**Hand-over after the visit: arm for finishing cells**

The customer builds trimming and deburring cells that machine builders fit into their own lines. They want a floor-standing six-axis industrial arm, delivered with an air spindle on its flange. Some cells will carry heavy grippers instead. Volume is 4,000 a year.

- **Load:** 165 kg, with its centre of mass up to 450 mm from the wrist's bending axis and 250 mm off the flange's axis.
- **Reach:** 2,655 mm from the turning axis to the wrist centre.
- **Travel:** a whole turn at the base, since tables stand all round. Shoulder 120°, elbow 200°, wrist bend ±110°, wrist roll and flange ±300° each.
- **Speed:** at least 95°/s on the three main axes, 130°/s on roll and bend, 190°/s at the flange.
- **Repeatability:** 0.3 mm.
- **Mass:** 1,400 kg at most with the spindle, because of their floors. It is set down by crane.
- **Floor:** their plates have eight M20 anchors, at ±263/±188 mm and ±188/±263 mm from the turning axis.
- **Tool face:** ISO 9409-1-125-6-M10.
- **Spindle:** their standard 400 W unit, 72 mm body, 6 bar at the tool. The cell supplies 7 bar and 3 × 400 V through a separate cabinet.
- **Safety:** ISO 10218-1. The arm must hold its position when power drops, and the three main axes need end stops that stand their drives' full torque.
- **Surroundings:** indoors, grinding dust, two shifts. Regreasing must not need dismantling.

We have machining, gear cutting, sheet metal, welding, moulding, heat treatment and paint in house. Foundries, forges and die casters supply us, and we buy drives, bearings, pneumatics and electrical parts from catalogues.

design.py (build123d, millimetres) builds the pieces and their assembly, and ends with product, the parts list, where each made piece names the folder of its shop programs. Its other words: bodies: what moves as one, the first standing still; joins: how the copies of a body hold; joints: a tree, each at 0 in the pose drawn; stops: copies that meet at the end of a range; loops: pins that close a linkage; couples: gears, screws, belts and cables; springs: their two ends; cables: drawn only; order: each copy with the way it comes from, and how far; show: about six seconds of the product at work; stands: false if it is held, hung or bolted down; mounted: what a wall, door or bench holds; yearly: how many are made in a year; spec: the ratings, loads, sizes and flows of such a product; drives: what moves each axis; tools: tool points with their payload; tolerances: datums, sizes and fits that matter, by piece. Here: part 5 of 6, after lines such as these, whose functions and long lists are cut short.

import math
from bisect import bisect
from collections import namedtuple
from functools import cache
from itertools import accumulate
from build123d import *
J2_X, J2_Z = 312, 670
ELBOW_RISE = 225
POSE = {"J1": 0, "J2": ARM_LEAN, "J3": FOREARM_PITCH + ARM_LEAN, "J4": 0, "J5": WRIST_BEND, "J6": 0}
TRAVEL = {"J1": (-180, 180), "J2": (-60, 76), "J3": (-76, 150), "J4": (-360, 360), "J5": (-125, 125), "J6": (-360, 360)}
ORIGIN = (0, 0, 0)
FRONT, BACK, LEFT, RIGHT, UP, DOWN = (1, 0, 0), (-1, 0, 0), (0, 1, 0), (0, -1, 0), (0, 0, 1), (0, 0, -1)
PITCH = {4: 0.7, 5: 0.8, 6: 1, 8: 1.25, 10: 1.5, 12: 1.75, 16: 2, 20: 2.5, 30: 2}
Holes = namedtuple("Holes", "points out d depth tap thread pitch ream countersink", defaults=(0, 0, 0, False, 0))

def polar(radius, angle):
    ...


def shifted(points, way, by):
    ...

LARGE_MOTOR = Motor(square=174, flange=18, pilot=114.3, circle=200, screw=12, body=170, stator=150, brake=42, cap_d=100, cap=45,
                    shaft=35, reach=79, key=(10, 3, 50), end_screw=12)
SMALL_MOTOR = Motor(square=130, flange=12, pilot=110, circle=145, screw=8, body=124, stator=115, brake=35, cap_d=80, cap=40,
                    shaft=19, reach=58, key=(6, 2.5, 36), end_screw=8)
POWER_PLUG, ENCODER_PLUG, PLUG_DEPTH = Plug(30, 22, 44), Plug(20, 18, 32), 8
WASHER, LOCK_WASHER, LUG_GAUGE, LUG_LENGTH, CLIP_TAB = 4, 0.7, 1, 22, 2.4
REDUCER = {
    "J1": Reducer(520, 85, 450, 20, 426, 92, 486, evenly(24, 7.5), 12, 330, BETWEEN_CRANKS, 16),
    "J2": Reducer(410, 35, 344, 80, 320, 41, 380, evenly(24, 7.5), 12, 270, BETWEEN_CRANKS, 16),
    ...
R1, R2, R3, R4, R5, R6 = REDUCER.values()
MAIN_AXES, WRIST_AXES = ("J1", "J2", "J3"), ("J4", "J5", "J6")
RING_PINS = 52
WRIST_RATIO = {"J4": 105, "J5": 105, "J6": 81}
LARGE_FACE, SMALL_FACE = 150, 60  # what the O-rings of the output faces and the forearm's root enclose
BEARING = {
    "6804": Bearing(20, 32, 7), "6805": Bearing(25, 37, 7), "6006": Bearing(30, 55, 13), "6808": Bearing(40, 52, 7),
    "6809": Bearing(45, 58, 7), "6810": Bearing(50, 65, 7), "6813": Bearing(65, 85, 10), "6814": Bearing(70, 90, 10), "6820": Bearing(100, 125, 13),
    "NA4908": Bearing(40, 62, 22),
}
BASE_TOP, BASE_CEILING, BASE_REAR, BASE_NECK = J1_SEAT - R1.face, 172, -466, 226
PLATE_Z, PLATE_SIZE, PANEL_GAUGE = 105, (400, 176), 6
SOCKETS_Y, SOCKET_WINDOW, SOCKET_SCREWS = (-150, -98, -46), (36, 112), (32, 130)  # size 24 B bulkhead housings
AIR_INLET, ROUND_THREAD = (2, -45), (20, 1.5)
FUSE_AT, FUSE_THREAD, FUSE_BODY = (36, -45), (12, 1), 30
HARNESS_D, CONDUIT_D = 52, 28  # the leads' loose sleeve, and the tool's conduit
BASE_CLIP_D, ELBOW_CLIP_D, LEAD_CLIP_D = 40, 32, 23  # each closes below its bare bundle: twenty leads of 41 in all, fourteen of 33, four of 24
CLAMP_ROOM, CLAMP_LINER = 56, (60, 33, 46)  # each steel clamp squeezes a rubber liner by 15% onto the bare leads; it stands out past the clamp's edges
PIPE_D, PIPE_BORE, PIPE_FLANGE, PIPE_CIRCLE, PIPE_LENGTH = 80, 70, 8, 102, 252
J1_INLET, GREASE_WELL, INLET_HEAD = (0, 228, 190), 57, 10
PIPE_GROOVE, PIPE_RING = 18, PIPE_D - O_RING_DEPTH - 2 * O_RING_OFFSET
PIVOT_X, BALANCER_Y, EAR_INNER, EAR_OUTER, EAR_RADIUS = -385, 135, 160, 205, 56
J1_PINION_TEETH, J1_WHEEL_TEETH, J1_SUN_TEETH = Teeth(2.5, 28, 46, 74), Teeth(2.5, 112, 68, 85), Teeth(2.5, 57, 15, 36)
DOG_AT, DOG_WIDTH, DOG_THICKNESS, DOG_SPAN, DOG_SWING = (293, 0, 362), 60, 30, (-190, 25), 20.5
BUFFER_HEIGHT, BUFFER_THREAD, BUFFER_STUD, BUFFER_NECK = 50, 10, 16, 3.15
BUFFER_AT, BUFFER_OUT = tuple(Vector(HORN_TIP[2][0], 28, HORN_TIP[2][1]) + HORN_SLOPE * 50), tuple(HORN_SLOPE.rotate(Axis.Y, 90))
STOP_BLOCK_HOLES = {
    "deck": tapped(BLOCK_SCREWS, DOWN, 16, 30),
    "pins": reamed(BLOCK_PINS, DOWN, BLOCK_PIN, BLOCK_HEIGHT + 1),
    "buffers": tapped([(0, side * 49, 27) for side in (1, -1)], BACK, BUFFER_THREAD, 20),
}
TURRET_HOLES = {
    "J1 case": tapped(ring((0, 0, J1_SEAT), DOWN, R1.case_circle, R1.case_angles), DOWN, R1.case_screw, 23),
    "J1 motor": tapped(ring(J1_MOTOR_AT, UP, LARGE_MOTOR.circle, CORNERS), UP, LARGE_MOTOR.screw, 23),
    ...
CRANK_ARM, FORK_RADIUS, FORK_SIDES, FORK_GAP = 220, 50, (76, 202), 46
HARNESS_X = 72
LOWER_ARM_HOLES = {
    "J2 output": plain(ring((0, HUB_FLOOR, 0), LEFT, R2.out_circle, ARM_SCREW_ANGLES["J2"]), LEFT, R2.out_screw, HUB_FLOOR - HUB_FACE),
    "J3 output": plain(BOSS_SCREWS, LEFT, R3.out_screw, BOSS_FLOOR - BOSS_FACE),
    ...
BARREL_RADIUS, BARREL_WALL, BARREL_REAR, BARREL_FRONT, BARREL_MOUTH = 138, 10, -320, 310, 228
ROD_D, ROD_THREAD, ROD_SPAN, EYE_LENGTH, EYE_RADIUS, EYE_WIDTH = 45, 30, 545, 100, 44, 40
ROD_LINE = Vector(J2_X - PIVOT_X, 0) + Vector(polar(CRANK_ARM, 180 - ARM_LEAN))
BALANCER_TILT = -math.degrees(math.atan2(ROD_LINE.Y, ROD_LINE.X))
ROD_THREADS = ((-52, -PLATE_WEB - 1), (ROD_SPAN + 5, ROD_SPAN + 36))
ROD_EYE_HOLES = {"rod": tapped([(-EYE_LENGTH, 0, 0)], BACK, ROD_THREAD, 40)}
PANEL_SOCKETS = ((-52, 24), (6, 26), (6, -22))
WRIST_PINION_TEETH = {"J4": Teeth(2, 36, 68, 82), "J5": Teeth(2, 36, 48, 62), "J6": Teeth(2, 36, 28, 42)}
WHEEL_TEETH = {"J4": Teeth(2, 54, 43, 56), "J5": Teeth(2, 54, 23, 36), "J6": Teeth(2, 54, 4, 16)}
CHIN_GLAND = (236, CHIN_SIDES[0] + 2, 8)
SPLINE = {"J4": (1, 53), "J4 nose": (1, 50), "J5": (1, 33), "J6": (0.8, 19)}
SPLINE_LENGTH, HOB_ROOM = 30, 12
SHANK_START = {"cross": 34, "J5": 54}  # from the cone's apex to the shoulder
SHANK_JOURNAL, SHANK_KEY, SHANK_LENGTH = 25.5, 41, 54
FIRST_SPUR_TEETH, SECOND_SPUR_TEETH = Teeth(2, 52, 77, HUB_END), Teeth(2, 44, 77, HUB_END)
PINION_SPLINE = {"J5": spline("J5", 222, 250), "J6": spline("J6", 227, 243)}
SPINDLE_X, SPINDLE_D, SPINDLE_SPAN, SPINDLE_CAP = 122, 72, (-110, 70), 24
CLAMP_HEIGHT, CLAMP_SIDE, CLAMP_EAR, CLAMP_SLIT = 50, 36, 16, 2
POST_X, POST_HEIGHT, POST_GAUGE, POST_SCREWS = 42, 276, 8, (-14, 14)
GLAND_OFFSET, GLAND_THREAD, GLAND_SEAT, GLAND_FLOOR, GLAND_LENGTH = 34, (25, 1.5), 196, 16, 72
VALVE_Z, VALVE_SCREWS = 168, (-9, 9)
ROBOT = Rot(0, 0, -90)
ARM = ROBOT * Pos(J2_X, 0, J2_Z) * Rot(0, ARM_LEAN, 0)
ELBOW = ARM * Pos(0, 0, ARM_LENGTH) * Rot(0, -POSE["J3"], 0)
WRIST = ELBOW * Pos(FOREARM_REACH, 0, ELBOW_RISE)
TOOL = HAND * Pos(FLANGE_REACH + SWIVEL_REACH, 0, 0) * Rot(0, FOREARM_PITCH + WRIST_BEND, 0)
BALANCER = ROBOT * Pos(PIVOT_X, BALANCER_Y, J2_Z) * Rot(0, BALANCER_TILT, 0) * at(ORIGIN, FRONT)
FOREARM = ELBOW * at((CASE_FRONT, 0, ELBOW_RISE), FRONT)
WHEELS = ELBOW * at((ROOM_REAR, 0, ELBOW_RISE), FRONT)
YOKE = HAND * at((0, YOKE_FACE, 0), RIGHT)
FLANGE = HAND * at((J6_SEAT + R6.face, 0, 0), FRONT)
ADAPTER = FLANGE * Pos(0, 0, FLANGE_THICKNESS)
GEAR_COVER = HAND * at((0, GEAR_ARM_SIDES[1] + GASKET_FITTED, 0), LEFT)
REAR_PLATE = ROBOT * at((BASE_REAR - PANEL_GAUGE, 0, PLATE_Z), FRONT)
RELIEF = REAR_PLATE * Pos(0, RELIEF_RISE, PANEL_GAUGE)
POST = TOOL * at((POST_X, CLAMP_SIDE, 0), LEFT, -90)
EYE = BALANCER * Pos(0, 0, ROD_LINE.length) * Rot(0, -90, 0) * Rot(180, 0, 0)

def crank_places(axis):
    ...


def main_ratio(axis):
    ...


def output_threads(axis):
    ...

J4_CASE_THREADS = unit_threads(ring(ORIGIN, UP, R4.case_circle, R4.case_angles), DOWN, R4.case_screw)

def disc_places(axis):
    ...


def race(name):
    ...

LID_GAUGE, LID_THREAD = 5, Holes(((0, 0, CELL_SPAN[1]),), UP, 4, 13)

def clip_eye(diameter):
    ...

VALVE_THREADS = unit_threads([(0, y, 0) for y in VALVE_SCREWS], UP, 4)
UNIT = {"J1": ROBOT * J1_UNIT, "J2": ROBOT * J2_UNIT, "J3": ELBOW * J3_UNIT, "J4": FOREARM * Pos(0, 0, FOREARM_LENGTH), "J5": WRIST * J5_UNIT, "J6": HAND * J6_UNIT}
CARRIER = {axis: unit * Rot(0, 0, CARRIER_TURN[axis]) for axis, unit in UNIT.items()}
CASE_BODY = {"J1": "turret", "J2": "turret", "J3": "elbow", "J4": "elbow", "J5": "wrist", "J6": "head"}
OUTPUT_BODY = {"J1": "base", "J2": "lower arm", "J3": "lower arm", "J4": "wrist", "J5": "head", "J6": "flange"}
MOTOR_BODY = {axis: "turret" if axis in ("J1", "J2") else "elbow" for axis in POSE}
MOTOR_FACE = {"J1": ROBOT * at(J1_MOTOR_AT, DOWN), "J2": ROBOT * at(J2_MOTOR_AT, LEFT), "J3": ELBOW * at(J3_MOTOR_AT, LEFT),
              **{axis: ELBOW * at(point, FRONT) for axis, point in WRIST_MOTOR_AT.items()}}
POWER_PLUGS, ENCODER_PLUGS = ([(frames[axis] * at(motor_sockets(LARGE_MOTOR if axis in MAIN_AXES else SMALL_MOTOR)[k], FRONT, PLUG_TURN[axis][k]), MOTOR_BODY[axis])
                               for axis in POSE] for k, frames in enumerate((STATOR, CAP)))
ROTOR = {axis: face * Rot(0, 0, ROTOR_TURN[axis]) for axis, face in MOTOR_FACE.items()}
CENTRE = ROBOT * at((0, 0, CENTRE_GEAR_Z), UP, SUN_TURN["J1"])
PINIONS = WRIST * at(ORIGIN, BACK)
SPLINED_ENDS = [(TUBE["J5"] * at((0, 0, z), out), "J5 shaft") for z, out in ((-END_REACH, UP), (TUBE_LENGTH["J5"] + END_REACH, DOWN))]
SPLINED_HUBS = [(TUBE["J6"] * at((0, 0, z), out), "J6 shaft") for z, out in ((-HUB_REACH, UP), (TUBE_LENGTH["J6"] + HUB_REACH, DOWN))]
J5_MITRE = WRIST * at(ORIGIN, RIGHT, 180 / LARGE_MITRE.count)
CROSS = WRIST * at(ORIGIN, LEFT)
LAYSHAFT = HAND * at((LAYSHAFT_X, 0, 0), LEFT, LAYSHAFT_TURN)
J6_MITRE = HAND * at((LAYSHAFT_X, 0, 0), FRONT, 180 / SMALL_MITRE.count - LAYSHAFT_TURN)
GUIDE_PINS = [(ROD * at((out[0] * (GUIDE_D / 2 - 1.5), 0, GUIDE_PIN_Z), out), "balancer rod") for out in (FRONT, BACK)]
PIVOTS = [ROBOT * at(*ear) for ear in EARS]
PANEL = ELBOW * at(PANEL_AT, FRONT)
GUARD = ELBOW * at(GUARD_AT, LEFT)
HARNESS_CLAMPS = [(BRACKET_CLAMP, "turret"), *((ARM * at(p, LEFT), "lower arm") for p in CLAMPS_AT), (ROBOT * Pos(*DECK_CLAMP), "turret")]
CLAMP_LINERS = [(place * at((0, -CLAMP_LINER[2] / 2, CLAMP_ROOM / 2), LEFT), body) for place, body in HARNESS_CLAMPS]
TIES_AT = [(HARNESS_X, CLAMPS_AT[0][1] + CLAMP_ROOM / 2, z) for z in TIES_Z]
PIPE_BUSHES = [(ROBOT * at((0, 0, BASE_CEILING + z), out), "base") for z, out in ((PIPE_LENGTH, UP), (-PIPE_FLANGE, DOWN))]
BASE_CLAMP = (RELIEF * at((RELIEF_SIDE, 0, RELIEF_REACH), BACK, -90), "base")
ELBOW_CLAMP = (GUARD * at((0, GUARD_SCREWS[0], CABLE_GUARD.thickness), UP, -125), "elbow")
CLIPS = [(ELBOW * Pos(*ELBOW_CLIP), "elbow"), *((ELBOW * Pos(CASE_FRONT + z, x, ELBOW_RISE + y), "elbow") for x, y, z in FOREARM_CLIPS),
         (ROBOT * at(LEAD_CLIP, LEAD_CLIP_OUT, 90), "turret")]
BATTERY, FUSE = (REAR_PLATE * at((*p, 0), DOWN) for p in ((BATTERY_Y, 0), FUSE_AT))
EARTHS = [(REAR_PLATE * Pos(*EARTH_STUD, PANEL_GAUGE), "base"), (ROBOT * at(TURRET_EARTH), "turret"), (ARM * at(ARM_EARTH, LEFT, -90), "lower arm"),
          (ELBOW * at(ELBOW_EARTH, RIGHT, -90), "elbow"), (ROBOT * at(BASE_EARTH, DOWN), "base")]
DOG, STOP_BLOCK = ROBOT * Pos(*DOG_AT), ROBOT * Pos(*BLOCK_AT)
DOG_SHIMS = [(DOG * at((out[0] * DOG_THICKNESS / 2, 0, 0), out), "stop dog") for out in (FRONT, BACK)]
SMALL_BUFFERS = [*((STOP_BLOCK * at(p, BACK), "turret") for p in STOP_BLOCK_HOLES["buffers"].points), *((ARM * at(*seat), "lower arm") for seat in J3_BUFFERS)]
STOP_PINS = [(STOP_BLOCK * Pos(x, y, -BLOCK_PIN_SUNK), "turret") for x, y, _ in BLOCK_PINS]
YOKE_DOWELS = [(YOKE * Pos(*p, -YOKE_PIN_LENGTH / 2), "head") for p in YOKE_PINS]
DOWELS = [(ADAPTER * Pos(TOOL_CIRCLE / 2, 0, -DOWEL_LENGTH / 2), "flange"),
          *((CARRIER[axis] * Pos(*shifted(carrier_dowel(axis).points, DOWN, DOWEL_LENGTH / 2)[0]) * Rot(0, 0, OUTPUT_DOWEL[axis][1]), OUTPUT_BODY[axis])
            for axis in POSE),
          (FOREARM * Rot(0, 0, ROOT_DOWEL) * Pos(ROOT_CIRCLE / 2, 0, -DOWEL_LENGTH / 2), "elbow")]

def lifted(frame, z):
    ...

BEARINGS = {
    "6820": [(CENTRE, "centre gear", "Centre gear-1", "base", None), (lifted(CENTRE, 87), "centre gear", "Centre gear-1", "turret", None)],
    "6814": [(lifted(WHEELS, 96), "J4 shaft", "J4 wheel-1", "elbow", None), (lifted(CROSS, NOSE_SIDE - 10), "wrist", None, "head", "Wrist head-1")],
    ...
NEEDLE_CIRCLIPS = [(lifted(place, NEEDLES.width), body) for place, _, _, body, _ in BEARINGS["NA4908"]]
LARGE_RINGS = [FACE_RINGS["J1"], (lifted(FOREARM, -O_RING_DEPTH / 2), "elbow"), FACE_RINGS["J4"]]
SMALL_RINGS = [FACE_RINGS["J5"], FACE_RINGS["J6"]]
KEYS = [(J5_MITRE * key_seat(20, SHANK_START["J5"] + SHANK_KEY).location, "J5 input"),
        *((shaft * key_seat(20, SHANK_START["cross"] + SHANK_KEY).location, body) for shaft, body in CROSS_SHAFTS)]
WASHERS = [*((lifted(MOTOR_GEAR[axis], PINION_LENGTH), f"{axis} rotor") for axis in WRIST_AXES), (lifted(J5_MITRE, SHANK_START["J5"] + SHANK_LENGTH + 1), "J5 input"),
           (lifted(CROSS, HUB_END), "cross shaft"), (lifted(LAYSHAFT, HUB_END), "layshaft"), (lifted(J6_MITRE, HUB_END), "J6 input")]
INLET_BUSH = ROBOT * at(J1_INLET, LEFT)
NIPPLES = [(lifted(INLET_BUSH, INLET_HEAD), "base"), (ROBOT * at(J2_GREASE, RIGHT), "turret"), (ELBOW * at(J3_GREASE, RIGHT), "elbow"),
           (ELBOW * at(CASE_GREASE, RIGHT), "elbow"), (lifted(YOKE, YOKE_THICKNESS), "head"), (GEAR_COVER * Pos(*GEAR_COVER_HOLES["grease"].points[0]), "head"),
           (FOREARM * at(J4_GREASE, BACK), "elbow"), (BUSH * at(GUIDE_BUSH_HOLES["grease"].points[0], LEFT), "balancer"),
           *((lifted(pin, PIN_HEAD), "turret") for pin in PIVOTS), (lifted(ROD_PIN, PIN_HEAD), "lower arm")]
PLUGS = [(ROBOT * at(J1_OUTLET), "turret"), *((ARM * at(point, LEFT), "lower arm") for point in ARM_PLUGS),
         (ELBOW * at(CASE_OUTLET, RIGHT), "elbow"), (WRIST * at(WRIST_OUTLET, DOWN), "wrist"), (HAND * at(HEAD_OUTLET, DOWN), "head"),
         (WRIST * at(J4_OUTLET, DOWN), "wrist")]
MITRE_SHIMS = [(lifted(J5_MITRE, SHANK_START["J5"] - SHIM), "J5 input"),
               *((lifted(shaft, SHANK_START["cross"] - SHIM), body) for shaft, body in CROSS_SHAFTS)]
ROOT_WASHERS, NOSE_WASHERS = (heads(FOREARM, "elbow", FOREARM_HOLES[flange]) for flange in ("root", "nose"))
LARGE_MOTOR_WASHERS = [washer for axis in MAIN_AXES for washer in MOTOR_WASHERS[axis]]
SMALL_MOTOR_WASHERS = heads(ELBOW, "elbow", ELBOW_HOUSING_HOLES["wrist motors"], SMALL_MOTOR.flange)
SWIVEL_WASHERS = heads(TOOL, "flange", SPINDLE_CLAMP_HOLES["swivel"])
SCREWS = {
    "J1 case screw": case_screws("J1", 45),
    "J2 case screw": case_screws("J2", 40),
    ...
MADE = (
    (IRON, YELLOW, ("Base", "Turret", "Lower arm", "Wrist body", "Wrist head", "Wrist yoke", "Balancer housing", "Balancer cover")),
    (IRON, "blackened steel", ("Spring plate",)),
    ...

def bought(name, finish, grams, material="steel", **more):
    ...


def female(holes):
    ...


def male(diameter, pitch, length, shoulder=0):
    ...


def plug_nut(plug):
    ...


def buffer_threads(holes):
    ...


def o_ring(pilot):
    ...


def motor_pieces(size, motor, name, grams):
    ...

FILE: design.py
def reducer_pieces(axis, torque, grams):
    ratio = main_ratio(axis) if axis in MAIN_AXES else WRIST_RATIO[axis]
    name = f"cycloidal reducer {REDUCER[axis].outside}, {ratio:.0f} to 1, {torque} N m"
    pieces = {
        f"{axis} case": bought(name, "black paint", grams[0], threads=female(J4_CASE_THREADS) if axis == "J4" else []),
        f"{axis} carrier": bought(name, "blackened steel", grams[1], threads=female(output_threads(axis))),
        f"{axis} O-ring": o_ring(REDUCER[axis].pilot),
    }
    if axis in WRIST_AXES:
        return {**pieces, f"{axis} reducer input": bought(name, "bright steel", grams[2])}
    inside = {f"{axis} {part}": bought(name, "bright steel", mass) for part, mass in zip(("crank", "disc", "main bearing"), grams[2:])}
    return {**pieces, **inside, f"{axis} lip seal": bought(name, "black rubber", grams[5], "rubber NBR")}


def bearing_pieces(name):
    bore, outside, width = BEARING[name]
    kind = {"NA4908": "sealed needle roller", "6006": "open ball"}.get(name, "sealed ball")  # grease reaches the J6 reducer through the 6006s
    title = f"{kind} bearing {name} C3, {bore} x {outside} x {width}"
    return {f"Bearing {name} {side} ring": bought(title, "ground steel", round((big ** 2 - small ** 2) * width / 200), "bearing steel")
            for side, small, big in (("inner", bore, race(name)), ("outer", race(name), outside))}


BATTERY_NAME, SPINDLE_NAME = "battery box with four D cells, 6 V", "air motor spindle 72, 400 W at 6 bar, with air brake, collet and burr"
CAP_THREAD = {"d": 50, "pitch": 1.5, "from": [0, 0, SPINDLE_SPAN[1]], "to": [0, 0, SPINDLE_SPAN[1] - 10]}
PIECES = {
    **{name: {"folder": name.lower().replace(" ", "_"), "material": material, "finish": finish} for material, finish, names in MADE for name in names},
    **{name: {"bought": f"ISO4762 M{size}x{length}", "finish": "blackened steel"} for name, (size, length, _) in SCREWS.items()},
    **motor_pieces("Large", LARGE_MOTOR, "AC servo motor 174, 30 N m, 4000 rpm, 400 V, with brake and absolute encoder", (3900, 11000, 7000, 3800, 130, 22)),
    **motor_pieces("Small", SMALL_MOTOR, "AC servo motor 130, 8 N m, 4000 rpm, 400 V, with brake and absolute encoder", (1700, 3300, 2200, 1700, 85, 14)),
    **reducer_pieces("J1", 4900, (36000, 45000, 3200, 9500, 2000, 80)),
    **reducer_pieces("J2", 4900, (16000, 21000, 2100, 4800, 1500, 60)),
    **reducer_pieces("J3", 4400, (12500, 13500, 1400, 3100, 1200, 50)),
    **reducer_pieces("J4", 1000, (9500, 6500, 900)),
    **reducer_pieces("J5", 1000, (6000, 6500, 400)),
    **reducer_pieces("J6", 600, (4200, 3800, 400)),
    **{piece: entry for name in BEARING for piece, entry in bearing_pieces(name).items()},
    "Pipe seal": bought("rotary shaft seal 80 x 100 x 10, type A, nbr", "black rubber", 40, "rubber NBR"),
    "Head seal": bought("rotary shaft seal 75 x 90 x 8, type A, nbr", "black rubber", 28, "rubber NBR"),
    "Tube seal": bought("rotary shaft seal 55 x 72 x 8, type A, fkm", "black rubber", 24, "rubber FKM"),
    "Rod wiper": bought("rod wiper 45 x 55 x 7, metal-cased, nbr", "black rubber", 12, "rubber NBR"),
    "Pipe bush": bought("push-in cable bush for a pipe of 70 bore", "black plastic", 34, "PA6"),
    "Clamp liner": bought("slit rubber cable sleeve 33 x 60 x 46", "black rubber", 105, "rubber NBR"),
    "Pipe O-ring": o_ring(PIPE_RING),
    "Large face O-ring": o_ring(LARGE_FACE),
    "Small face O-ring": o_ring(SMALL_FACE),
    "Centre gear shim": bought("shim ring 116 x 125 x 0.5", "bright steel", 6.5),
    "Wheel shim": bought("shim ring 79 x 85 x 0.5", "bright steel", 3),
    "Mitre shim": bought("shim ring 30 x 36 x 0.5", "bright steel", 1.2),
    "J6 pinion shim": bought("shim ring 25 x 29 x 0.5", "bright steel", 0.7),
    **{name: bought("hardened washer ISO 7089 M12, 300 HV", "blackened steel", 6.3) for name in ("Root washer", "Large motor washer", "Swivel washer")},
    **{name: bought("hardened washer ISO 7089 M8, 300 HV", "blackened steel", 1.8) for name in ("Nose washer", "Small motor washer")},
    "Dog shim": bought("shim washer 20 x 28 x 1.5, picked to suit the pocket", "bright steel", 3.5),
    "Washer": bought("heavy washer DIN 6340 M8, 23 x 4", "blackened steel", 11),
    "Earth washer": bought("serrated lock washer DIN 6798 A 6.4", "zinc steel", 0.4),
    "Earth lug": bought("ring cable lug DIN 46234 M6, 6 mm2", "tin", 2, "copper"),
    "Key": bought("parallel key DIN6885 A 6 x 6 x 20, steel C45", "bright steel", 5),
    "J5 circlip": bought("shaft circlip DIN 471 45 x 1.75, groove 42.5 x 1.85", "blackened steel", 7.5, "spring steel", flexible=True),
    "J6 circlip": bought("shaft circlip DIN 471 20 x 1.2, groove 19 x 1.3", "blackened steel", 1.3, "spring steel", flexible=True),
    "Bore circlip": bought("bore circlip DIN 472 55 x 2, groove 58 x 2.15", "blackened steel", 10, "spring steel", flexible=True),
    "Needle circlip": bought("bore circlip DIN 472 62 x 2, groove 65 x 2.15", "blackened steel", 12, "spring steel", flexible=True),
    "Dog pin": bought("pull dowel ISO 8735 A 20 m6 x 80, hardened", "ground steel", 180),
    "Rod nut": bought("hexagon lock nut M30x2, class 10", "blackened steel", 220, threads=female(Holes((ORIGIN,), DOWN, ROD_THREAD, 24))),
    "Dowel": bought("diamond locating pin, shank 10 m6 x 10, head 9.96 x 10, hardened", "ground steel", 9.5),
    "Stop pin": bought("dowel pin ISO 8734 20 m6 x 80, hardened", "ground steel", 197),
    "Roll pin": bought("slotted spring pin ISO 8752 6 x 20", "blackened steel", 2.7, "spring steel"),
    "Yoke dowel": bought("dowel pin ISO 8734 12 m6 x 40, hardened", "ground steel", 35),
    "Grease nipple": bought("cone-head grease fitting M10x1", "zinc steel", 6, threads=male(10, 1, 5.5)),
    "Reducing bush": bought("hexagon reducing bush M20x1.5 taper to M10x1, steel", "zinc steel", 42,
                            threads=[{**male(*ROUND_THREAD, 10)[0], "taper": "1:16"}, {**male(10, 1, INLET_HEAD, -INLET_HEAD)[0], "male": False}]),
    "Screw plug": bought("taper screw plug DIN906 M10x1, steel, hexagon socket 5", "blackened steel", 3.9, threads=[{**male(10, 1, 8)[0], "taper": "1:16"}]),
    "Power socket": bought("heavy-duty bulkhead connector 24 B, coded, 12 poles and earth, 1000 V 70 A", "grey paint", 520, "aluminium"),
    "Base socket": bought("heavy-duty bulkhead connector 24 B, coded, 24 poles and earth, 500 V 16 A", "grey paint", 300, "aluminium"),
    "Signal socket": bought("heavy-duty bulkhead connector 24 B, coded, 64 poles and earth, 250 V 10 A", "grey paint", 300, "aluminium"),
    "Power plug": bought("angled servo motor plug, keyed, 4 + 2 poles, 630 V 70 A", "black paint", 110, "aluminium", threads=plug_nut(POWER_PLUG)),

    "Encoder plug": bought("angled encoder plug, keyed, 10 poles, shielded", "black paint", 35, "aluminium", threads=plug_nut(ENCODER_PLUG)),
    "Battery box": bought(BATTERY_NAME, "black plastic", 170, "ABS", threads=female(LID_THREAD)),
    "Battery lid": bought(BATTERY_NAME, "black plastic", 30, "ABS"),
    "Fuse holder": bought("panel fuse holder M12x1 with fuse 5 x 20, T 0.5 A", "black plastic", 8, "PA6", threads=male(*FUSE_THREAD, 10)),
    "Cell": bought(BATTERY_NAME, "zinc steel", 140),
    "Air inlet": bought("bulkhead air coupling M20x1.5, 10 bar", "brass", 80, "brass", threads=male(*ROUND_THREAD, 8)),
    "Tool socket": bought("round panel socket M20x1.5, keyed, 24 V 5 A", "nickel", 60, "aluminium", threads=male(*ROUND_THREAD, 8)),
    "Conduit gland": bought("conduit gland M25x1.5 for corrugated conduit 28, with strain sleeve", "black plastic", 55, "PA6", threads=male(*GLAND_THREAD, 8)),
    "Cable gland": bought("cable gland M20x1.5 with three-hole insert", "black plastic", 9, "PA6", threads=male(*ROUND_THREAD, 8)),
    "Conduit clip": bought("P-clip 28, rubber lined", "black rubber", 18),
    **{name: bought(f"cable clamp DIN 3016, P-clip {d}, rubber lined", "black rubber", grams)
       for name, d, grams in (("Cable clamp", BASE_CLIP_D, 25), ("Elbow cable clamp", ELBOW_CLIP_D, 20), ("Lead clip", LEAD_CLIP_D, 15))},
    "Air valve": bought("pneumatic solenoid valve 5/2, G1/8, 24 V DC 3 W, with push-in fittings", "dark grey paint", 130, "aluminium", threads=female(VALVE_THREADS)),
    "Spindle body": bought(SPINDLE_NAME, "stainless steel", 2200, threads=[{"male": False, **CAP_THREAD}]),
    "Spindle cap": bought(SPINDLE_NAME, "black paint", 330, "aluminium", threads=[{"male": True, **CAP_THREAD}]),
    "Spindle rotor": bought(SPINDLE_NAME, "blackened steel", 1100),
}
PIECES["Balancer rod"]["threads"] = [{"male": True, "d": ROD_THREAD, "pitch": PITCH[ROD_THREAD], "from": [0, 0, a], "to": [0, 0, b]} for a, b in ROD_THREADS]
PIECES["Rod eye"]["threads"] = female(Holes(((-EYE_LENGTH, 0, 0),), BACK, ROD_THREAD, ROD_EYE_HOLES["rod"].thread))
PIECES["Buffer"]["threads"] = PIECES["Small buffer"]["threads"] = male(BUFFER_THREAD, PITCH[BUFFER_THREAD], BUFFER_STUD - BUFFER_NECK, BUFFER_NECK)
PIECES["Turret"]["threads"] = buffer_threads(TURRET_HOLES["buffer"])
PIECES["Stop block"]["threads"] = buffer_threads(STOP_BLOCK_HOLES["buffers"])
PIECES["Lower arm"]["threads"] = buffer_threads(LOWER_ARM_HOLES["front buffer"]) + buffer_threads(LOWER_ARM_HOLES["rear buffer"])


# ---------------------------------------------------------------- the product: bodies, joints and drives

def point(frame, local=ORIGIN):
    return list((frame * Pos(*local)).position)


def way(frame, local=UP):
    return list((frame * Pos(*local)).position - frame.position)


def single(*names):
    return [f"{name}-1" for name in names]


def copies(name, count):
    return [f"{name}-{k + 1}" for k in range(count)]


def motor_copy(axis, part):
    size, axes = ("Large", MAIN_AXES) if axis in MAIN_AXES else ("Small", WRIST_AXES)
    return f"{size} {part}-{axes.index(axis) + 1}"


def stator_copies(axis):
    return [motor_copy(axis, part) for part in ("motor housing", "motor winding", "motor brake", "encoder cap", "encoder board")]


def case_copies(axis):
    return [f"{axis} case-1", *([f"{axis} lip seal-1", *copies(f"{axis} main bearing", 2)] if axis in MAIN_AXES else [])]


def all_bodies():
    bodies = {
        "base": [*single("Base", "Connector plate", "Relief bracket", "Cable pipe", "Pipe O-ring", "Battery box", "Battery lid", "Fuse holder", "Air inlet"),
                 "Reducing bush-1", *BASE_SOCKETS, *copies("Cell", 4)],
        "turret": [*single("Turret", "Pipe seal", "Centre gear shim", "Harness bracket", "Dog pin", "Stop block", "Buffer"), *copies("Pivot pin", 2)],
        "stop dog": single("Stop dog"),
        "lower arm": single("Lower arm", "Arm cover", "Rod pin"),
        "elbow": [*single("Elbow housing", "Forearm", "Tube seal", "Wheel shim", "Socket panel", "Cable guard", "Cable gland"), *copies("Tool socket", 3)],
        "wrist": single("Wrist body", "Seal sleeve", "Pinion sleeve", "J5 pinion shim", "Bore circlip"),
        "head": [*single("Wrist head", "Head seal", "Wrist yoke", "Gear cover", "Cover gasket"), "Bore circlip-2"],
        "flange": single("Tool flange", "Tool adapter", "Spindle clamp", "Spindle body", "Spindle cap", "Hose post", "Gland bracket", "Conduit gland", "Air valve"),
        "spindle": single("Spindle rotor"),
        "balancer": single("Balancer housing", "Balancer cover", "Balancer cap", "Guide bush", "Rod wiper", "Outer spring", "Inner spring"),
        "balancer rod": single("Balancer rod", "Spring plate", "Spring guide", "Rod nut", "Rod eye"),
        "centre gear": single("Centre gear"),
        "J1 rotor": single("J1 pinion", "J1 end plate"),
        "J2 rotor": single("J2 input gear"),
        "J3 rotor": single("J3 input gear"),
        **{f"{axis} rotor": single(f"{axis} pinion") for axis in WRIST_AXES},
        "J4 shaft": single("J4 wheel", "J4 tube", "J4 reducer input"),
        "J5 shaft": single("J5 wheel", "J5 tube"),
        "J6 shaft": single("J6 wheel", "J6 tube"),
        "J5 pinion shaft": single("J5 pinion shaft", "J5 circlip"),
        "J6 pinion shaft": single("J6 pinion shaft", "J6 pinion shim", "J6 circlip"),
        "J5 input": single("J5 mitre shaft", "J5 reducer input"),
        "cross shaft": ["Cross shaft-1"],
        "first spur": ["First spur-1"],
        "layshaft": ["Cross shaft-2", "Second spur-1"],
        "J6 input": ["Cross shaft-3", "J6 reducer input-1"],
        **{f"{axis} {part} {k}": [f"{axis} {part}-{k}"] for axis in MAIN_AXES for part, count in (("crank", 3), ("disc", 2)) for k in range(1, count + 1)},
    }
    for axis in POSE:
        bodies[MOTOR_BODY[axis]] += [*stator_copies(axis), motor_copy(axis, "motor O-ring")]
        bodies[f"{axis} rotor"].append(motor_copy(axis, "motor rotor"))
        bodies[CASE_BODY[axis]] += [*case_copies(axis), f"{axis} O-ring-1"]
        bodies[OUTPUT_BODY[axis]].append(f"{axis} carrier-1")
    for name, places in {**SMALL_PARTS, **{name: pattern.places for name, pattern in SCREWS.items()}}.items():
        for copy, (_, body) in zip(copies(name, len(places)), places):
            bodies[body].append(copy)
    for copy, body, _ in RINGS:
        bodies[body].append(copy)
    return bodies


BASE_SOCKETS = single("Power socket", "Base socket", "Signal socket")
SMALL_PARTS = {"Key": KEYS, "Washer": WASHERS, "Grease nipple": NIPPLES, "Screw plug": PLUGS, "Needle circlip": NEEDLE_CIRCLIPS,
               "Large face O-ring": LARGE_RINGS, "Small face O-ring": SMALL_RINGS, "Harness clamp": HARNESS_CLAMPS, "Cable clamp": [BASE_CLAMP],
               "Conduit clip": CLIPS[:3], "Dog shim": DOG_SHIMS, "Earth washer": EARTHS, "Earth lug": EARTHS, "Clamp liner": CLAMP_LINERS, "Pipe bush": PIPE_BUSHES,
               "Small buffer": SMALL_BUFFERS, "Stop pin": STOP_PINS, "Yoke dowel": YOKE_DOWELS, "Dowel": DOWELS, "Mitre shim": MITRE_SHIMS,
               "Root washer": ROOT_WASHERS, "Nose washer": NOSE_WASHERS, "Power plug": POWER_PLUGS, "Encoder plug": ENCODER_PLUGS, "Splined end": SPLINED_ENDS,
               "Splined hub": SPLINED_HUBS, "Roll pin": GUIDE_PINS, "Large motor washer": LARGE_MOTOR_WASHERS, "Small motor washer": SMALL_MOTOR_WASHERS,
               "Swivel washer": SWIVEL_WASHERS, "Elbow cable clamp": [ELBOW_CLAMP], "Lead clip": CLIPS[3:]}
RINGS = [(f"Bearing {name} {side} ring-{k}", body, seat) for name, places in BEARINGS.items() for k, (_, *held) in enumerate(places, 1)
         for side, body, seat in (("inner", *held[:2]), ("outer", *held[2:]))]
PRESSED_PAIRS = {"Stop pin": "Turret", "Yoke dowel": "Wrist head", "Pipe bush": "Cable pipe", "Splined end": "J5 tube", "Splined hub": "J6 tube", "Roll pin": "Spring plate"}
# The shaft seals' rubber rims and the m6 dowels of 10 are oversize as sold; they are drawn at their nominal sizes
JOINS = [*([copy, seat, "press"] for copy, _, seat in RINGS if seat), ["Pipe seal-1", "Turret-1", "press"], ["Head seal-1", "Wrist head-1", "press"],
         ["Dowel-1", "Tool flange-1", "press"], ["Dog pin-1", "Turret-1", "press"], ["Pipe O-ring-1", "Cable pipe-1", "press"],
         ["Tube seal-1", "Forearm-1", "press"], ["Rod wiper-1", "Guide bush-1", "press"], ["Seal sleeve-1", "Wrist body-1", "press"],
         *([f"Dowel-{k}", f"{axis} carrier-1", "press"] for k, axis in enumerate(POSE, 2)), ["Dowel-8", "Elbow housing-1", "press"],
         *([copy, f"{seat}-1", "press"] for name, seat in PRESSED_PAIRS.items() for copy in copies(name, 2)),
         *([pin, "Stop block-1", "press"] for pin in copies("Stop pin", 2)), *([pin, "Wrist yoke-1", "press"] for pin in copies("Yoke dowel", 2)),
         *([liner, clamp, "clamp"] for liner, clamp in zip(copies("Clamp liner", 4), copies("Harness clamp", 4))), ["Spindle body-1", "Spindle clamp-1", "clamp"]]

HELD = {"J4": ("J5", "J6"), "J5": ("J4", "J6"), "J6": ("J4", "J5"), "J5 shaft": ("J4", "J6"), "J6 shaft": ("J4", "J5"), "cross shaft": ("J4", "J5")}
# One does move first: upright, the hose post would meet the forearm in the last 25 degrees of J5, so J6 lays it aside.
ASIDE = {"J5": {"J6": 90}}


def hinge(moves, carrier, frame, axis=UP, name=None):
    name = name or moves
    held = {"after": dict.fromkeys(MAIN_AXES + HELD[name], 0) | ASIDE.get(name, {})} if name in HELD else {}
    return {"name": name, "type": "hinge", "on": carrier, "moves": moves, "at": point(frame), "axis": way(frame, axis), **held}


def main_hinge(name, *where):
    return {**hinge(*where, name=name), "range": [limit - POSE[name] for limit in TRAVEL[name]]}


def rod_travel(lean):
    return (Vector(J2_X - PIVOT_X, 0) + Vector(polar(CRANK_ARM, 180 - lean))).length - ROD_LINE.length


JOINTS = [
    main_hinge("J1", "turret", "base", lifted(UNIT["J1"], 20), DOWN),
    main_hinge("J2", "lower arm", "turret", UNIT["J2"]),
    main_hinge("J3", "elbow", "lower arm", UNIT["J3"], DOWN),
    main_hinge("J4", "wrist", "elbow", lifted(UNIT["J4"], R4.band - 10)),
    main_hinge("J5", "head", "wrist", lifted(UNIT["J5"], R5.band - 10)),
    main_hinge("J6", "flange", "head", lifted(UNIT["J6"], R6.band - 10)),
    hinge("spindle", "flange", TOOL * Pos(SPINDLE_X, 0, 0)),
    {**hinge("balancer", "turret", BALANCER, FRONT), "range": [-19 - BALANCER_TILT, 19 - BALANCER_TILT]},
    {**hinge("balancer rod", "balancer", lifted(BALANCER, BARREL_FRONT)), "type": "slide", "range": [rod_travel(0) - 1, rod_travel(TRAVEL["J2"][1]) + 1]},
    {**hinge("stop dog", "turret", DOG, FRONT), "range": [-DOG_SWING, DOG_SWING], "holds_by": "load"},
    hinge("centre gear", "turret", lifted(CENTRE, 93), DOWN),
    *(hinge(f"{axis} rotor", MOTOR_BODY[axis], ROTOR[axis]) for axis in POSE),
    *(hinge(f"{axis} crank {k}", OUTPUT_BODY[axis], CARRIER[axis] * Pos(*p)) for axis in MAIN_AXES for k, p in enumerate(crank_places(axis), 1)),
    *(hinge(f"{axis} disc {k}", f"{axis} crank 1", CARRIER[axis] * Pos(*crank_places(axis)[0]) * Pos(p.position))
      for axis in MAIN_AXES for k, p in enumerate(disc_places(axis), 1)),
    *(hinge(f"{axis} shaft", "elbow", lifted(WHEELS, z)) for axis, z in zip(WRIST_AXES, (101, 46, -3))),
    hinge("J5 pinion shaft", "wrist", lifted(PINIONS, 45)),
    hinge("J6 pinion shaft", "wrist", lifted(PINIONS, 38)),
    hinge("J5 input", "wrist", lifted(J5_MITRE, 60)),
    hinge("cross shaft", "wrist", lifted(CROSS, 47)),
    hinge("first spur", "head", lifted(CROSS, 71)),
    hinge("layshaft", "head", lifted(LAYSHAFT, 47)),
    hinge("J6 input", "head", lifted(J6_MITRE, 44)),
]


def gears(follows, drive, ratio, *between, **more):
    return {"follows": follows, "drive": drive, "ratio": ratio, "between": list(between), **more}


# A sun gear's ratio to its crank is counted from the link that holds the reducer's case, so it includes the carrier's own turn.
COUPLES = [
    *(gears(f"{axis} disc {k}", axis, RING_PINS, f"{axis} disc-{k}", f"{axis} {turning}-1", unit=True)
      for axis, turning in zip(MAIN_AXES, ("case", "carrier", "case")) for k in (1, 2)),
    *(gears(f"{axis} crank {k}", f"{axis} disc 1", -1, f"{axis} crank-{k}", f"{axis} disc-1", unit=True) for axis in MAIN_AXES for k in (1, 2, 3)),
    gears("centre gear", "J1 crank 1", -main_ratio("J1") / RING_PINS, "Centre gear-1", "J1 crank-1"),
    gears("J1 rotor", "centre gear", -J1_WHEEL_TEETH.count / J1_PINION_TEETH.count, "J1 pinion-1", "Centre gear-1"),
    *(gears(f"{axis} rotor", f"{axis} crank 1", -main_ratio(axis) / RING_PINS, f"{axis} input gear-1", f"{axis} crank-1") for axis in ("J2", "J3")),
    *(gears(body, axis, WRIST_RATIO[axis], f"{axis} reducer input-1", f"{axis} carrier-1", unit=True) for axis, body in zip(WRIST_AXES, ("J4 shaft", "J5 input", "J6 input"))),
    gears("J5 pinion shaft", "J5 input", -1, "J5 pinion shaft-1", "J5 mitre shaft-1"),
    gears("layshaft", "J6 input", -1, "Cross shaft-2", "Cross shaft-3"),
    gears("first spur", "layshaft", -SECOND_SPUR_TEETH.count / FIRST_SPUR_TEETH.count, "First spur-1", "Second spur-1"),
    gears("J6 pinion shaft", "cross shaft", -1, "J6 pinion shaft-1", "Cross shaft-1"),
    *(gears(f"{axis} rotor", f"{axis} shaft", -WHEEL_TEETH[axis].count / WRIST_PINION_TEETH[axis].count, f"{axis} pinion-1", f"{axis} wheel-1") for axis in WRIST_AXES),
]


def pinned(first, second, frame, local=ORIGIN):
    return {"between": [first, second], "at": point(frame, local), "axis": way(frame)}


LOOPS = [
    pinned("balancer rod", "lower arm", EYE),
    pinned("J5 shaft", "J5 pinion shaft", SPLINED_ENDS[1][0], (math.prod(SPLINE["J5"]) / 2, 0, SPLINE_LENGTH / 2)),
    pinned("cross shaft", "first spur", CROSS, (10, 0, SHANK_START["cross"] + SHANK_KEY)),
    pinned("J6 shaft", "J6 pinion shaft", PINIONS, (math.prod(SPLINE["J6"]) / 2, 0, PINION_SPLINE["J6"].start + 6)),
]
# Rated and peak N m, and degrees a second. At 80% efficiency the motors give 5090, 4940 and 5020 N m through 212, 206 and 209 to 1,
# and 1010, 1010 and 660 N m through 157.5, 157.5 and 103 to 1; none passes 3950 rpm.
RATING = {"J1": (4900, 12250, 110), "J2": (4900, 12250, 110), "J3": (4400, 11000, 110), "J4": (921, 2300, 150), "J5": (921, 2300, 150), "J6": (461, 1400, 220)}
DRIVES = [
    *({"joint": axis, "by": [motor_copy(axis, "motor housing"), motor_copy(axis, "motor rotor")], "rated": rated, "peak": peak, "speed": speed, "brake": True,
       **{"J5": {"with": "J4"}, "J6": {"with": "J5"}}.get(axis, {})} for axis, (rated, peak, speed) in RATING.items()),
    {"joint": "spindle", "by": single("Spindle body", "Spindle rotor"), "rated": 0.19, "peak": 0.38, "speed": 120000, "brake": True},
]


# ---------------------------------------------------------------- the product: order of assembly

def first(*names):
    return {"put": list(names)}


def put(names, frame, out=UP, travel=150):
    return {"put": [names] if isinstance(names, str) else names, "from": way(frame, out), "travel": travel}


def group(name, frame, out, travel, *stages):
    return [{"group": name, "steps": list(stages)}, put(f"@{name}", frame, out, travel)]


def fasten(name, *numbers):
    _, length, places = SCREWS[name]
    numbers = numbers or range(1, len(places) + 1)
    return put([f"{name}-{k}" for k in numbers], places[numbers[0] - 1][0], UP, length + 20)


def fasten_motor(axis):
    """A motor's four washers, then its screws."""
    size, axes = ("Large", MAIN_AXES) if axis in MAIN_AXES else ("Small", WRIST_AXES)
    numbers = [4 * axes.index(axis) + k for k in (1, 2, 3, 4)]
    return [put([f"{size} motor washer-{k}" for k in numbers], MOTOR_FACE[axis], DOWN, 50),
            fasten(f"{axis} motor screw") if axis in MAIN_AXES else fasten("Wrist motor screw", *numbers)]


def fasten_beside(name, link, rise, *washers):
    """Screws that stand round a tube are brought in from above and below, then along their axis; so are their washers."""
    _, length, places = SCREWS[name]
    halves = {UP: [], DOWN: []}
    for number, (place, _) in enumerate(places, 1):
        halves[UP if (link.inverse() * place).position.Z > rise - 1 else DOWN].append(number)
    return [{"put": [f"{piece}-{number}" for number in half], "path": [way(places[0][0], (0, 0, length + 4)), way(link, (0, 0, 250 * side[2]))]}
            for piece in (*washers, name) for side, half in halves.items()]


def small_part(name, number):
    return put(f"{name}-{number}", SMALL_PARTS[name][number - 1][0], UP, 30)


def bearing(name, number, out):
    return put([f"Bearing {name} {side} ring-{number}" for side in ("inner", "outer")], BEARINGS[name][number - 1][0], out, 250)


def reducer_copies(axis):
    inside = [*copies(f"{axis} crank", 3), *copies(f"{axis} disc", 2)] if axis in MAIN_AXES else [f"{axis} reducer input-1"]
    return [*case_copies(axis), f"{axis} carrier-1", *inside]


def fit_reducer(axis, *beforehand):
    """Its dowel is pressed in on the bench."""
    return [*group(f"{axis} reducer", UNIT[axis], UP, 250, first(*reducer_copies(axis)), small_part("Dowel", 2 + list(POSE).index(axis)),
                   put(f"{axis} O-ring-1", UNIT[axis], DOWN), *beforehand),
            *(fasten_beside("J4 case screw", ELBOW, ELBOW_RISE, "Nose washer") if axis == "J4" else [fasten(f"{axis} case screw")])]


def mitre(number, shaft, *bearings):
    return [first(shaft), put(f"Mitre shim-{number}", MITRE_SHIMS[number - 1][0]), *(bearing("6006", k, UP) for k in bearings), small_part("Key", number)]


def lined_clamp(number):
    return [put(f"Clamp liner-{number}", HARNESS_CLAMPS[number - 1][0], UP, 60), put(f"Harness clamp-{number}", HARNESS_CLAMPS[number - 1][0], UP, 60)]


def earth(number, screw):
    return [small_part("Earth washer", number), small_part("Earth lug", number), screw]


def fit_motor(axis, gear, *retainers):
    return group(f"{axis} motor", ROTOR[axis], DOWN, 300, first(*stator_copies(axis), motor_copy(axis, "motor rotor")),
                 put(motor_copy(axis, "motor O-ring"), ROTOR[axis]), put(f"{axis} {gear}-1", ROTOR[axis]), *retainers)


# The springs are closed in a press, and the balancer is pinned on with the arm upright and a jack on its rod; neither tool is drawn
ORDER = [
    first("Turret-1"), put("Centre gear shim-1", ROBOT, DOWN),
    *group("centre gear", ROBOT, DOWN, 150, first("Centre gear-1"), bearing("6820", 2, UP), bearing("6820", 1, DOWN)), *fit_reducer("J1"),
    small_part("Large face O-ring", 1), put("Base-1", ROBOT, DOWN), fasten("J1 output screw"),
    *group("cable pipe", ROBOT, DOWN, 450, first("Cable pipe-1"), put("Pipe O-ring-1", ROBOT, UP, 250)), fasten("Pipe screw"), put("Pipe seal-1", ROBOT),
    small_part("Pipe bush", 1), small_part("Pipe bush", 2), *earth(5, fasten("Bonding screw", 4)),
    *group("stop dog", ROBOT, DOWN, 100, first("Stop dog-1"), small_part("Dog shim", 1), small_part("Dog shim", 2)), put("Dog pin-1", ROBOT, FRONT),
    small_part("Lead clip", 1), fasten("Clip screw", 4), *lined_clamp(4), fasten("Clamp screw", 1, 2, 3, 4), *earth(2, fasten("Bonding screw", 1)),
    *fit_motor("J1", "pinion", put("J1 end plate-1", ROTOR["J1"]), fasten("J1 gear screw")), *fasten_motor("J1"),
    put("Reducing bush-1", INLET_BUSH, UP, 30), small_part("Grease nipple", 1),
    *fit_reducer("J2"), put("Stop block-1", ROBOT, UP, 30), fasten("Stop screw"), put(copies("Stop pin", 2), ROBOT),
    small_part("Small buffer", 1), small_part("Small buffer", 2), put("Buffer-1", ROBOT, BUFFER_OUT, 30),
    put("Lower arm-1", ARM, LEFT, 400), fasten("J2 output screw"), small_part("Small buffer", 3), small_part("Small buffer", 4),
    *fit_motor("J2", "input gear", fasten("J2 gear screw")), *fasten_motor("J2"), small_part("Grease nipple", 2),
    *group("balancer", BALANCER, DOWN, 700,
           first("Balancer cover-1"), put("Guide bush-1", BALANCER), fasten("Bush screw"), put("Balancer rod-1", BALANCER, DOWN, 300),
           put("Rod wiper-1", BALANCER), small_part("Grease nipple", 8),
           *group("rod eye", BALANCER, UP, 60, first("Rod eye-1"), bearing("NA4908", 3, UP), small_part("Needle circlip", 3)),
           put("Inner spring-1", BALANCER, DOWN, 600), put("Outer spring-1", BALANCER, DOWN, 600),
           *group("spring plate", BALANCER, DOWN, 350, first("Spring plate-1"), put("Spring guide-1", BALANCER), small_part("Roll pin", 1), small_part("Roll pin", 2)),
           put("Rod nut-1", BALANCER, DOWN), put("Balancer housing-1", BALANCER, DOWN, 650), fasten("Balancer screw"), put("Balancer cap-1", BALANCER, DOWN), fasten("Cap screw"),
           bearing("NA4908", 1, UP), small_part("Needle circlip", 1), bearing("NA4908", 2, UP), small_part("Needle circlip", 2)),
    put("Pivot pin-1", PIVOTS[0]), fasten("Pivot screw", 1, 2, 3, 4), put("Pivot pin-2", PIVOTS[1]), fasten("Pivot screw", 5, 6, 7, 8),
    put("Rod pin-1", ARM, LEFT), fasten("Rod pin screw"), *(small_part("Grease nipple", k) for k in (9, 10, 11)),
    *group("harness bracket", ROBOT, (0, 0.6, 0.8), 150, first("Harness bracket-1"), *lined_clamp(1), fasten("Short clamp screw", 1, 2, 3, 4)), fasten("Bracket screw"),
    *group("elbow", ELBOW, RIGHT, 250, first("Elbow housing-1"), small_part("Dowel", 8), *fit_reducer("J3"),
           small_part("Grease nipple", 3), small_part("Grease nipple", 4)),
    fasten("J3 output screw"), *(small_part("Screw plug", k) for k in (1, 2, 3, 4)), *earth(3, fasten("Bonding screw", 2)), *earth(4, fasten("Bonding screw", 3)),
    *fit_motor("J3", "input gear", fasten("J3 gear screw")), *fasten_motor("J3"),
    *group("wheels", WHEELS, UP, 150,
           first("J5 wheel-1"), bearing("6805", 1, DOWN), bearing("6810", 1, UP), bearing("6809", 1, UP),
           *group("J4 wheel", WHEELS, UP, 150, first("J4 wheel-1"), bearing("6814", 1, UP), bearing("6813", 1, UP)),
           *group("J6 wheel", WHEELS, DOWN, 150, first("J6 wheel-1"), bearing("6804", 1, DOWN))),
    put("Wheel shim-1", WHEELS), small_part("Large face O-ring", 2), put("Forearm-1", FOREARM),
    *fasten_beside("Forearm screw", ELBOW, ELBOW_RISE, "Root washer"),
    put("J4 tube-1", FOREARM, UP, 650), put("Tube seal-1", FOREARM),
    *group("J5 shaft", FOREARM, UP, 750, first("J5 tube-1"), put("Splined end-1", FOREARM, DOWN), put("Splined end-2", FOREARM)),
    *fit_reducer("J4", bearing("6808", 2, UP)), small_part("Grease nipple", 7),
    *group("J6 shaft", FOREARM, UP, 850, first("J6 tube-1"), put("Splined hub-1", FOREARM, DOWN), put("Splined hub-2", FOREARM)),
    small_part("Large face O-ring", 3),
    *group("wrist", WRIST, FRONT, 250,
           first("Wrist body-1"), put("Seal sleeve-1", CROSS),
           *group("pinion cartridge", PINIONS, UP, 350,
                  first("J5 pinion shaft-1"), bearing("6810", 2, UP),
                  *group("J6 pinion shaft", PINIONS, DOWN, 250, first("J6 pinion shaft-1"), put("J6 pinion shim-1", PINIONS, UP, 250), bearing("6805", 2, UP)),
                  bearing("6804", 2, UP), put("J6 circlip-1", PINIONS), put("Pinion sleeve-1", PINIONS, UP, 250),
                  bearing("6809", 2, UP), put("J5 circlip-1", PINIONS), put("J5 pinion shim-1", PINIONS, DOWN, 350)),
           fasten("Sleeve screw"), fasten("Neck screw"),
           *group("cross shaft", CROSS, UP, 100, *mitre(2, "Cross shaft-1", 1, 2)),
           put("Bore circlip-1", CROSS), small_part("Screw plug", 5), small_part("Screw plug", 7),
           *fit_reducer("J5", *group("J5 mitre", J5_MITRE, DOWN, 100, *mitre(1, "J5 mitre shaft-1")), small_part("Washer", 4), fasten("Mitre screw", 1)),
           *group("head", CROSS, UP, 300, first("Wrist head-1"), bearing("6814", 2, DOWN),
                  put("Head seal-1", CROSS, DOWN), small_part("Screw plug", 6)),
           *group("first spur", CROSS, UP, 100, first("First spur-1"), bearing("6808", 1, DOWN)), small_part("Washer", 5), fasten("Mitre screw", 2),
           *group("layshaft", LAYSHAFT, UP, 120, *mitre(3, "Cross shaft-2", 3, 4)),
           put("Bore circlip-2", LAYSHAFT), put("Second spur-1", LAYSHAFT), small_part("Washer", 6), fasten("Mitre screw", 3),
           *fit_reducer("J6", *group("J6 mitre", J6_MITRE, DOWN, 100, *mitre(4, "Cross shaft-3")), small_part("Washer", 7), fasten("Mitre screw", 4)),
           small_part("Small face O-ring", 1), put("Wrist yoke-1", YOKE),
           fasten("J5 output screw"), fasten("Yoke screw"), put(copies("Yoke dowel", 2), YOKE), small_part("Grease nipple", 5),
           put("Cover gasket-1", GEAR_COVER), put("Gear cover-1", GEAR_COVER), fasten("Gear cover screw"), small_part("Grease nipple", 6),
           small_part("Small face O-ring", 2), *group("tool flange", FLANGE, UP, 150, first("Tool flange-1"), small_part("Dowel", 1)), fasten("J6 output screw")),
    *fasten_beside("J4 output screw", WRIST, 0),
    # The wrist's motors come last: until then the wheels are turned through their openings, so that the splines slide home, J5's first.
    *(stage for k, axis in enumerate(WRIST_AXES, 1) for stage in (
        *fit_motor(axis, "pinion", small_part("Washer", k), fasten("Pinion screw", k)), *fasten_motor(axis))),
    *(small_part("Power plug", k) for k in range(1, 7)), *(small_part("Encoder plug", k) for k in range(1, 6)),
    {"put": ["Encoder plug-6"], "path": [way(ELBOW, (0, 0, -12)), way(ELBOW, (-200, 0, 0))]},
    *group("connector plate", REAR_PLATE, DOWN, 280, first("Connector plate-1"), put([*BASE_SOCKETS, "Battery box-1"], REAR_PLATE, DOWN),
           fasten("Fitting screw"), put(single("Air inlet", "Fuse holder"), REAR_PLATE, DOWN), *earth(1, fasten("Earth screw")),
           put("Relief bracket-1", RELIEF), fasten("Relief screw"), small_part("Cable clamp", 1), fasten("Short clamp screw", 5)),
    fasten("Plate screw"), put(copies("Cell", 4), BATTERY), put("Battery lid-1", BATTERY), fasten("Lid screw"),
    *lined_clamp(2), *lined_clamp(3), put("Arm cover-1", ARM, LEFT), fasten("Clamp screw", *range(5, 13)), fasten("Arm cover screw"),
    put("Socket panel-1", PANEL), fasten("Panel screw"), put(copies("Tool socket", 3), PANEL), put("Cable guard-1", GUARD),
    put("Elbow cable clamp-1", GUARD), fasten("Guard screw"), put("Cable gland-1", ELBOW, RIGHT), put(copies("Conduit clip", 3), ELBOW), fasten("Clip screw", 1, 2, 3),
    put("Tool adapter-1", ADAPTER), fasten("Adapter screw"), put("Spindle clamp-1", TOOL, FRONT),
    small_part("Swivel washer", 1), fasten("Swivel screw"), put(single("Spindle body", "Spindle cap", "Spindle rotor"), TOOL, UP, 200), fasten("Pinch screw"),
    *group("hose post", POST, UP, 100, first("Hose post-1"), put("Air valve-1", POST, DOWN), fasten("Valve screw"),
           *group("gland", POST, DOWN, 80, first("Gland bracket-1"), put("Conduit gland-1", POST, FRONT, 30)), fasten("Gland screw")),
    fasten("Post screw"),
]


# ---------------------------------------------------------------- the product: cables

def via(body, frame, *stations):
    """Stations of (point, heading) in a frame."""
    return [(body, Vector(point(frame, place)), Vector(way(frame, heading)).normalized()) for place, heading in stations]


def strand(route, radius, angle):
    """The route of one lead that lies off a bundle's middle, carried along without twist."""
    before = route[0][2]
    side, stations = Vector(UP).cross(before).normalized().rotate(Axis(ORIGIN, before), angle) * radius, []
    for body, place, heading in route:
        if before.cross(heading).length > 1e-6:
            side = side.rotate(Axis(ORIGIN, before.cross(heading)), before.get_angle(heading))
        stations.append((body, place + side, heading))
        before = heading
    return stations


def cable(diameter, finish, *routes):
    return {"d": diameter, "finish": finish, "through": [[body, list(place), list(heading)] for route in routes for body, place, heading in route]}


def from_socket(socket, pin):
    return via("base", REAR_PLATE, *(((SOCKETS_Y[socket], 48 - 16 * pin, z), UP) for z in (0, 24)))


def into_motor(number, kind):
    plug, places = ((POWER_PLUG, POWER_PLUGS), (ENCODER_PLUG, ENCODER_PLUGS))[kind]
    place, body = places[number]
    return via(body, place, ((plug.reach, 0, plug.rise), BACK))


def into_lug(number):
    place, body = EARTHS[number]
    return via(body, place, ((-LUG_LENGTH, 0, 3.2), FRONT))


def through_clip(clip, diameter, heading=FRONT):
    return via(clip[1], clip[0], (clip_eye(diameter), heading))


def through_clamp(number, heading):
    place, body = HARNESS_CLAMPS[number]
    return via(body, place, *(((0, y * heading[1], CLAMP_ROOM / 2), heading) for y in (-CLAMP_LINER[2] / 2, CLAMP_LINER[2] / 2)))

def laid(name, route):
    """One lead's way in the packed bundle; the lay closes up where the leads of J1 and J2 have left it."""
    below, *above = (strand(route, *place) for place in LAY[name])
    return below[:len(TO_TURRET)] + [station for stations in above for station in stations[len(TO_TURRET):]]


# Radius and angle of each lead in the bundle through J1, and in the one that goes up the arm.
LAY = {
    "J1 power": ((14, 136),), "J1 encoder": ((7.5, 47),), "J2 power": ((14, 290),), "J2 encoder": ((16.5, 353),),
    "J3 power": ((14, 85), (2, 100)), "J3 encoder": ((12, 14), (8, 340)), "J4 power": ((15.5, 44), (11.5, 67)), "J4 encoder": ((16.5, 325), (12.5, 311)),
    "J5 power": ((15.5, 177), (11.5, 141)), "J5 encoder": ((10, 338), (7.5, 287)), "J6 power": ((2.5, 311), (11.5, 23)), "J6 encoder": ((5.5, 111), (12.5, 104)),
    "socket 1": ((12.5, 254), (13.5, 265)), "socket 2": ((6, 206), (9.5, 177)), "socket 3": ((17.5, 21), (13.5, 352)),
    "air": ((14, 217), (10, 227)), "valve": ((18, 245), (14, 334)),
    "turret earth": ((8, 249), (14, 191)), "arm earth": ((8.5, 171), (14, 170)), "elbow earth": ((17.5, 261), (13.5, 286)),
}
# Through J1 the leads lie loose and greased, without the sleeve: each twists over 750 between two clamps, and bends by three of its own diameters or more.
TO_TURRET = [
    *via("base", ROBOT, ((-330, -14, 80), (1, 0.5, -0.1))), *through_clip(BASE_CLAMP, BASE_CLIP_D),
    *via("base", ROBOT, ((-115, 4, 68), FRONT), ((0, 0, 185), UP), ((0, 0, BASE_CEILING + PIPE_LENGTH + 2), UP)),
]
TO_DECK = [*TO_TURRET, *via("turret", ROBOT, ((14, 56, 482), (0.25, 1, 0))), *through_clamp(3, LEFT)]
TO_ARM = [*TO_DECK, *via("turret", ROBOT, ((130, 292, 450), (1, 0.2, 0)), ((236, 304, 448), FRONT)), *through_clamp(0, RIGHT), *through_clamp(1, RIGHT)]
TO_GUARD = [
    *TO_ARM, *via("lower arm", ARM, *((tie, UP) for tie in TIES_AT), ((HARNESS_X, 298, 630), UP)), *through_clamp(2, RIGHT),
    *via("lower arm", ARM, ((-34, 352, 964), (-1, 0.2, 0.45)), ((-122, 378, 1066), UP), ((0, 370, 1135), (1, -0.15, 0.12))),
    *via("elbow", ELBOW, ((154, 305, 188), (0.7, -0.5, 0.5)), ((208, 212, 246), (0.2, -0.85, 0.5))),
]
# A loose sleeve covers each length between two clamps; in the clamps the leads are bare.
SLEEVES = (TO_ARM[len(TO_DECK) - 1:-3], TO_ARM[-3:-1], TO_GUARD[len(TO_ARM) - 1:-6], TO_GUARD[-6:])
TO_ELBOW = [*TO_GUARD, *through_clip(ELBOW_CLAMP, ELBOW_CLIP_D), *via("elbow", ELBOW, ((130, 168, 334), BACK))]
TO_REAR = [*TO_ELBOW, *via("elbow", ELBOW, ((24, 156, 349), (-1, -0.35, 0.1)), ((-42, 70, 356), (-0.5, -0.85, -0.15)), ((-100, -14, 240), (-0.1, -0.55, -0.85)))]
TO_SHOULDER = through_clip(CLIPS[3], LEAD_CLIP_D, BACK)
# The ranges are those of the bare wrist. The conduit belongs to the tool and has slack for one turn in all: while it is fitted,
# the controller's dress limit keeps J4 and J6 together within half a turn each way.
CONDUIT = [
    *via("elbow", ELBOW, ((-150, -110, 150), (-0.9, -0.3, -0.4)), ((-300, -50, 120), (-0.2, 1, 0.1)), ((-262, 62, 200), (0.7, 0.1, 0.7)), ((-104, -4, 358), (1, -0.05, 0.5)),
         ((90, 30, 376), (1, 0.15, 0))),
    *through_clip(CLIPS[0], CONDUIT_D), *via("elbow", ELBOW, ((330, 24, 376), (1, -0.2, -0.05))),
    *(station for clip in CLIPS[1:3] for station in through_clip(clip, CONDUIT_D)),
    *via("elbow", ELBOW, ((880, -136, 282), (1, -0.4, -0.4))),
    *via("wrist", WRIST, ((-40, -202, -70), (1, -0.05, -0.2))),
    *via("flange", TOOL, ((110, -100, 62), (1, 0.25, 0.3)), ((206, -76, 205), (0, 0.2, 1)), ((122, -22, 350), (-1, 0.5, 0)),
         *(((POST_X, CLAMP_SIDE - GLAND_OFFSET, z), DOWN) for z in (POST_HEIGHT + POST_GAUGE / 2, GLAND_SEAT + GLAND_FLOOR))),
]
GLAND_ENDS = (POST_HEIGHT + POST_GAUGE / 2, GLAND_SEAT - 8)
INTO_CHIN = via("elbow", ELBOW, ((-40, -200, 130), (0.8, -0.5, -0.2)), ((170, -204, 30), (1, 0.1, -0.4)),
                *((place, LEFT) for by in (28, -30) for place in shifted([CHIN_GLAND], RIGHT, by)))
POWER, WRIST_POWER, SIGNAL = range(3)
# Each motor's two leads: diameter, route, and the stations of its own branch.
LEADS = {
    "J1": ((12, TO_TURRET, ((54, -170, 594), (0, -1, 0.1)), ((46, -244, 586), (-0.3, -1, -0.1))),
           (7, TO_TURRET, ((52, -130, 616), (0, -0.6, 0.8)), ((40, -206, 672), (-0.4, -0.9, 0.2)))),
    "J2": ((12, TO_TURRET, ((64, -156, 578), (0, -1, 0.1)), ((124, -224, 566), (1, -0.2, -0.1))),
           (7, TO_TURRET, ((48, -156, 570), (0, -1, 0.1)), ((130, -322, 570), (1, -0.1, 0)))),
    "J3": ((12, TO_REAR, ((-124, -92, 130), (-0.1, -0.4, -1))), (7, TO_REAR, ((-96, -170, 120), (0.2, -0.7, -0.7)))),
    "J4": ((9, TO_REAR, ((-92, -128, 168), (0.5, -0.85, -0.2))), (7, TO_REAR, ((-102, -84, 164), (0.2, -0.9, -0.4)))),
    "J5": ((9, TO_REAR, ((-96, -120, 226), (0.3, -0.8, 0.5))), (7, TO_REAR, ((-110, -100, 236), (0, -0.7, 0.7)))),
    "J6": ((9, TO_ELBOW[:-1]), (7, TO_REAR[:-1], ((-96, 40, 270), (-0.1, 0.2, -1)))),
}
EARTH_WIRE, AIR_TUBE = "green plastic", "#c8501e plastic"

# Supply, all from the controller's cabinet, which fuses each rail, and whose two-channel stop chain cuts the amplifier and lets the brakes fall in:
#   motors J1 to J3     six-axis amplifier, 3 x 400 V, 21 A (peak 55 A)   power socket, 12 of 12 poles of 70 A; 4 x 4 mm2 in each 12 mm lead
#   motors J4 to J6     six-axis amplifier, 3 x 400 V, 6 A (peak 14 A)    base socket, 12 of 24 poles of 16 A; 4 x 1.5 mm2 in each 9 mm lead
#   brakes              brake outputs, 90 V DC, 0.5 A each                base socket, the other 12 poles; a pair in each motor's lead
#   encoders            servo card, 5 V, 0.3 A each, serial data          signal socket, 36 of 64 poles; 7 mm leads
#   turn counters       four D cells, 6 V, 1 mA, fused at 0.5 A           red and black wires to 2 poles of the signal socket, then a pair in each encoder's lead
#   valve, tool sockets robot outputs and inputs, 24 V, 2 A               signal socket, 20 poles; 4 and 5 mm leads
#   earth               protective conductor, 6 mm2                       the sockets' earth terminals to a screw of its own on plate, base, turret, lower arm and elbow
#   air                 7 bar, 8 l/s, of which 1 bar is lost on the way   inlet on the plate, hose 12 x 9 to the valve; on, it runs the spindle, off, it brakes it
# The windings give 1.45 N m an ampere and 351 V at 4000 rpm. A large motor's 30 N m take 20.7 A, 14.3 kVA for 12.6 kW, and J2's peak 51 A;
# a small motor's 8 N m take 5.5 A, and J4's peak 12.6 A.
CABLES = [
    *(cable(d, "black rubber", from_socket(SIGNAL, 0.6 * number) if kind else from_socket(number // 3, 1 + number % 3), laid(f"{axis} {('power', 'encoder')[kind]}", route),
            strand(TO_SHOULDER, (LEAD_CLIP_D - d) / 2, 180 * number + 90 * kind) if route is TO_TURRET else (),
            via(MOTOR_BODY[axis], ROBOT if route is TO_TURRET else ELBOW, *branch), into_motor(number, kind))
      for number, (axis, pair) in enumerate(LEADS.items()) for kind, (d, route, *branch) in enumerate(pair)),
    *(cable(5, "black rubber", from_socket(SIGNAL, 3.5 + 0.4 * k), laid(f"socket {k + 1}", TO_REAR), strand(INTO_CHIN, 3, 120 * k),
            via("elbow", PANEL, ((*socket, PANEL_GAUGE - 8), UP)))
      for k, socket in enumerate(PANEL_SOCKETS)),
    cable(4, "black rubber", from_socket(SIGNAL, 4.8), laid("valve", TO_REAR), strand(CONDUIT[:-2], 6.5, 180),
          via("flange", POST, *(((x, -6.5, -GLAND_OFFSET), BACK) for x in GLAND_ENDS), ((VALVE_Z, -29, -24), UP))),
    cable(12, "black plastic", via("base", REAR_PLATE, ((*AIR_INLET, 0), UP), ((*AIR_INLET, 24), UP)), laid("air", TO_REAR), strand(CONDUIT[:-2], 2, 0),
          via("flange", POST, *(((x, 2, -GLAND_OFFSET), BACK) for x in (GLAND_ENDS[0], VALVE_Z + 14)))),
    cable(8, AIR_TUBE, via("flange", POST, ((VALVE_Z + 4, 62, -9), LEFT)), via("flange", TOOL, ((SPINDLE_X, 12, SPINDLE_SPAN[1] + SPINDLE_CAP + 36), DOWN))),
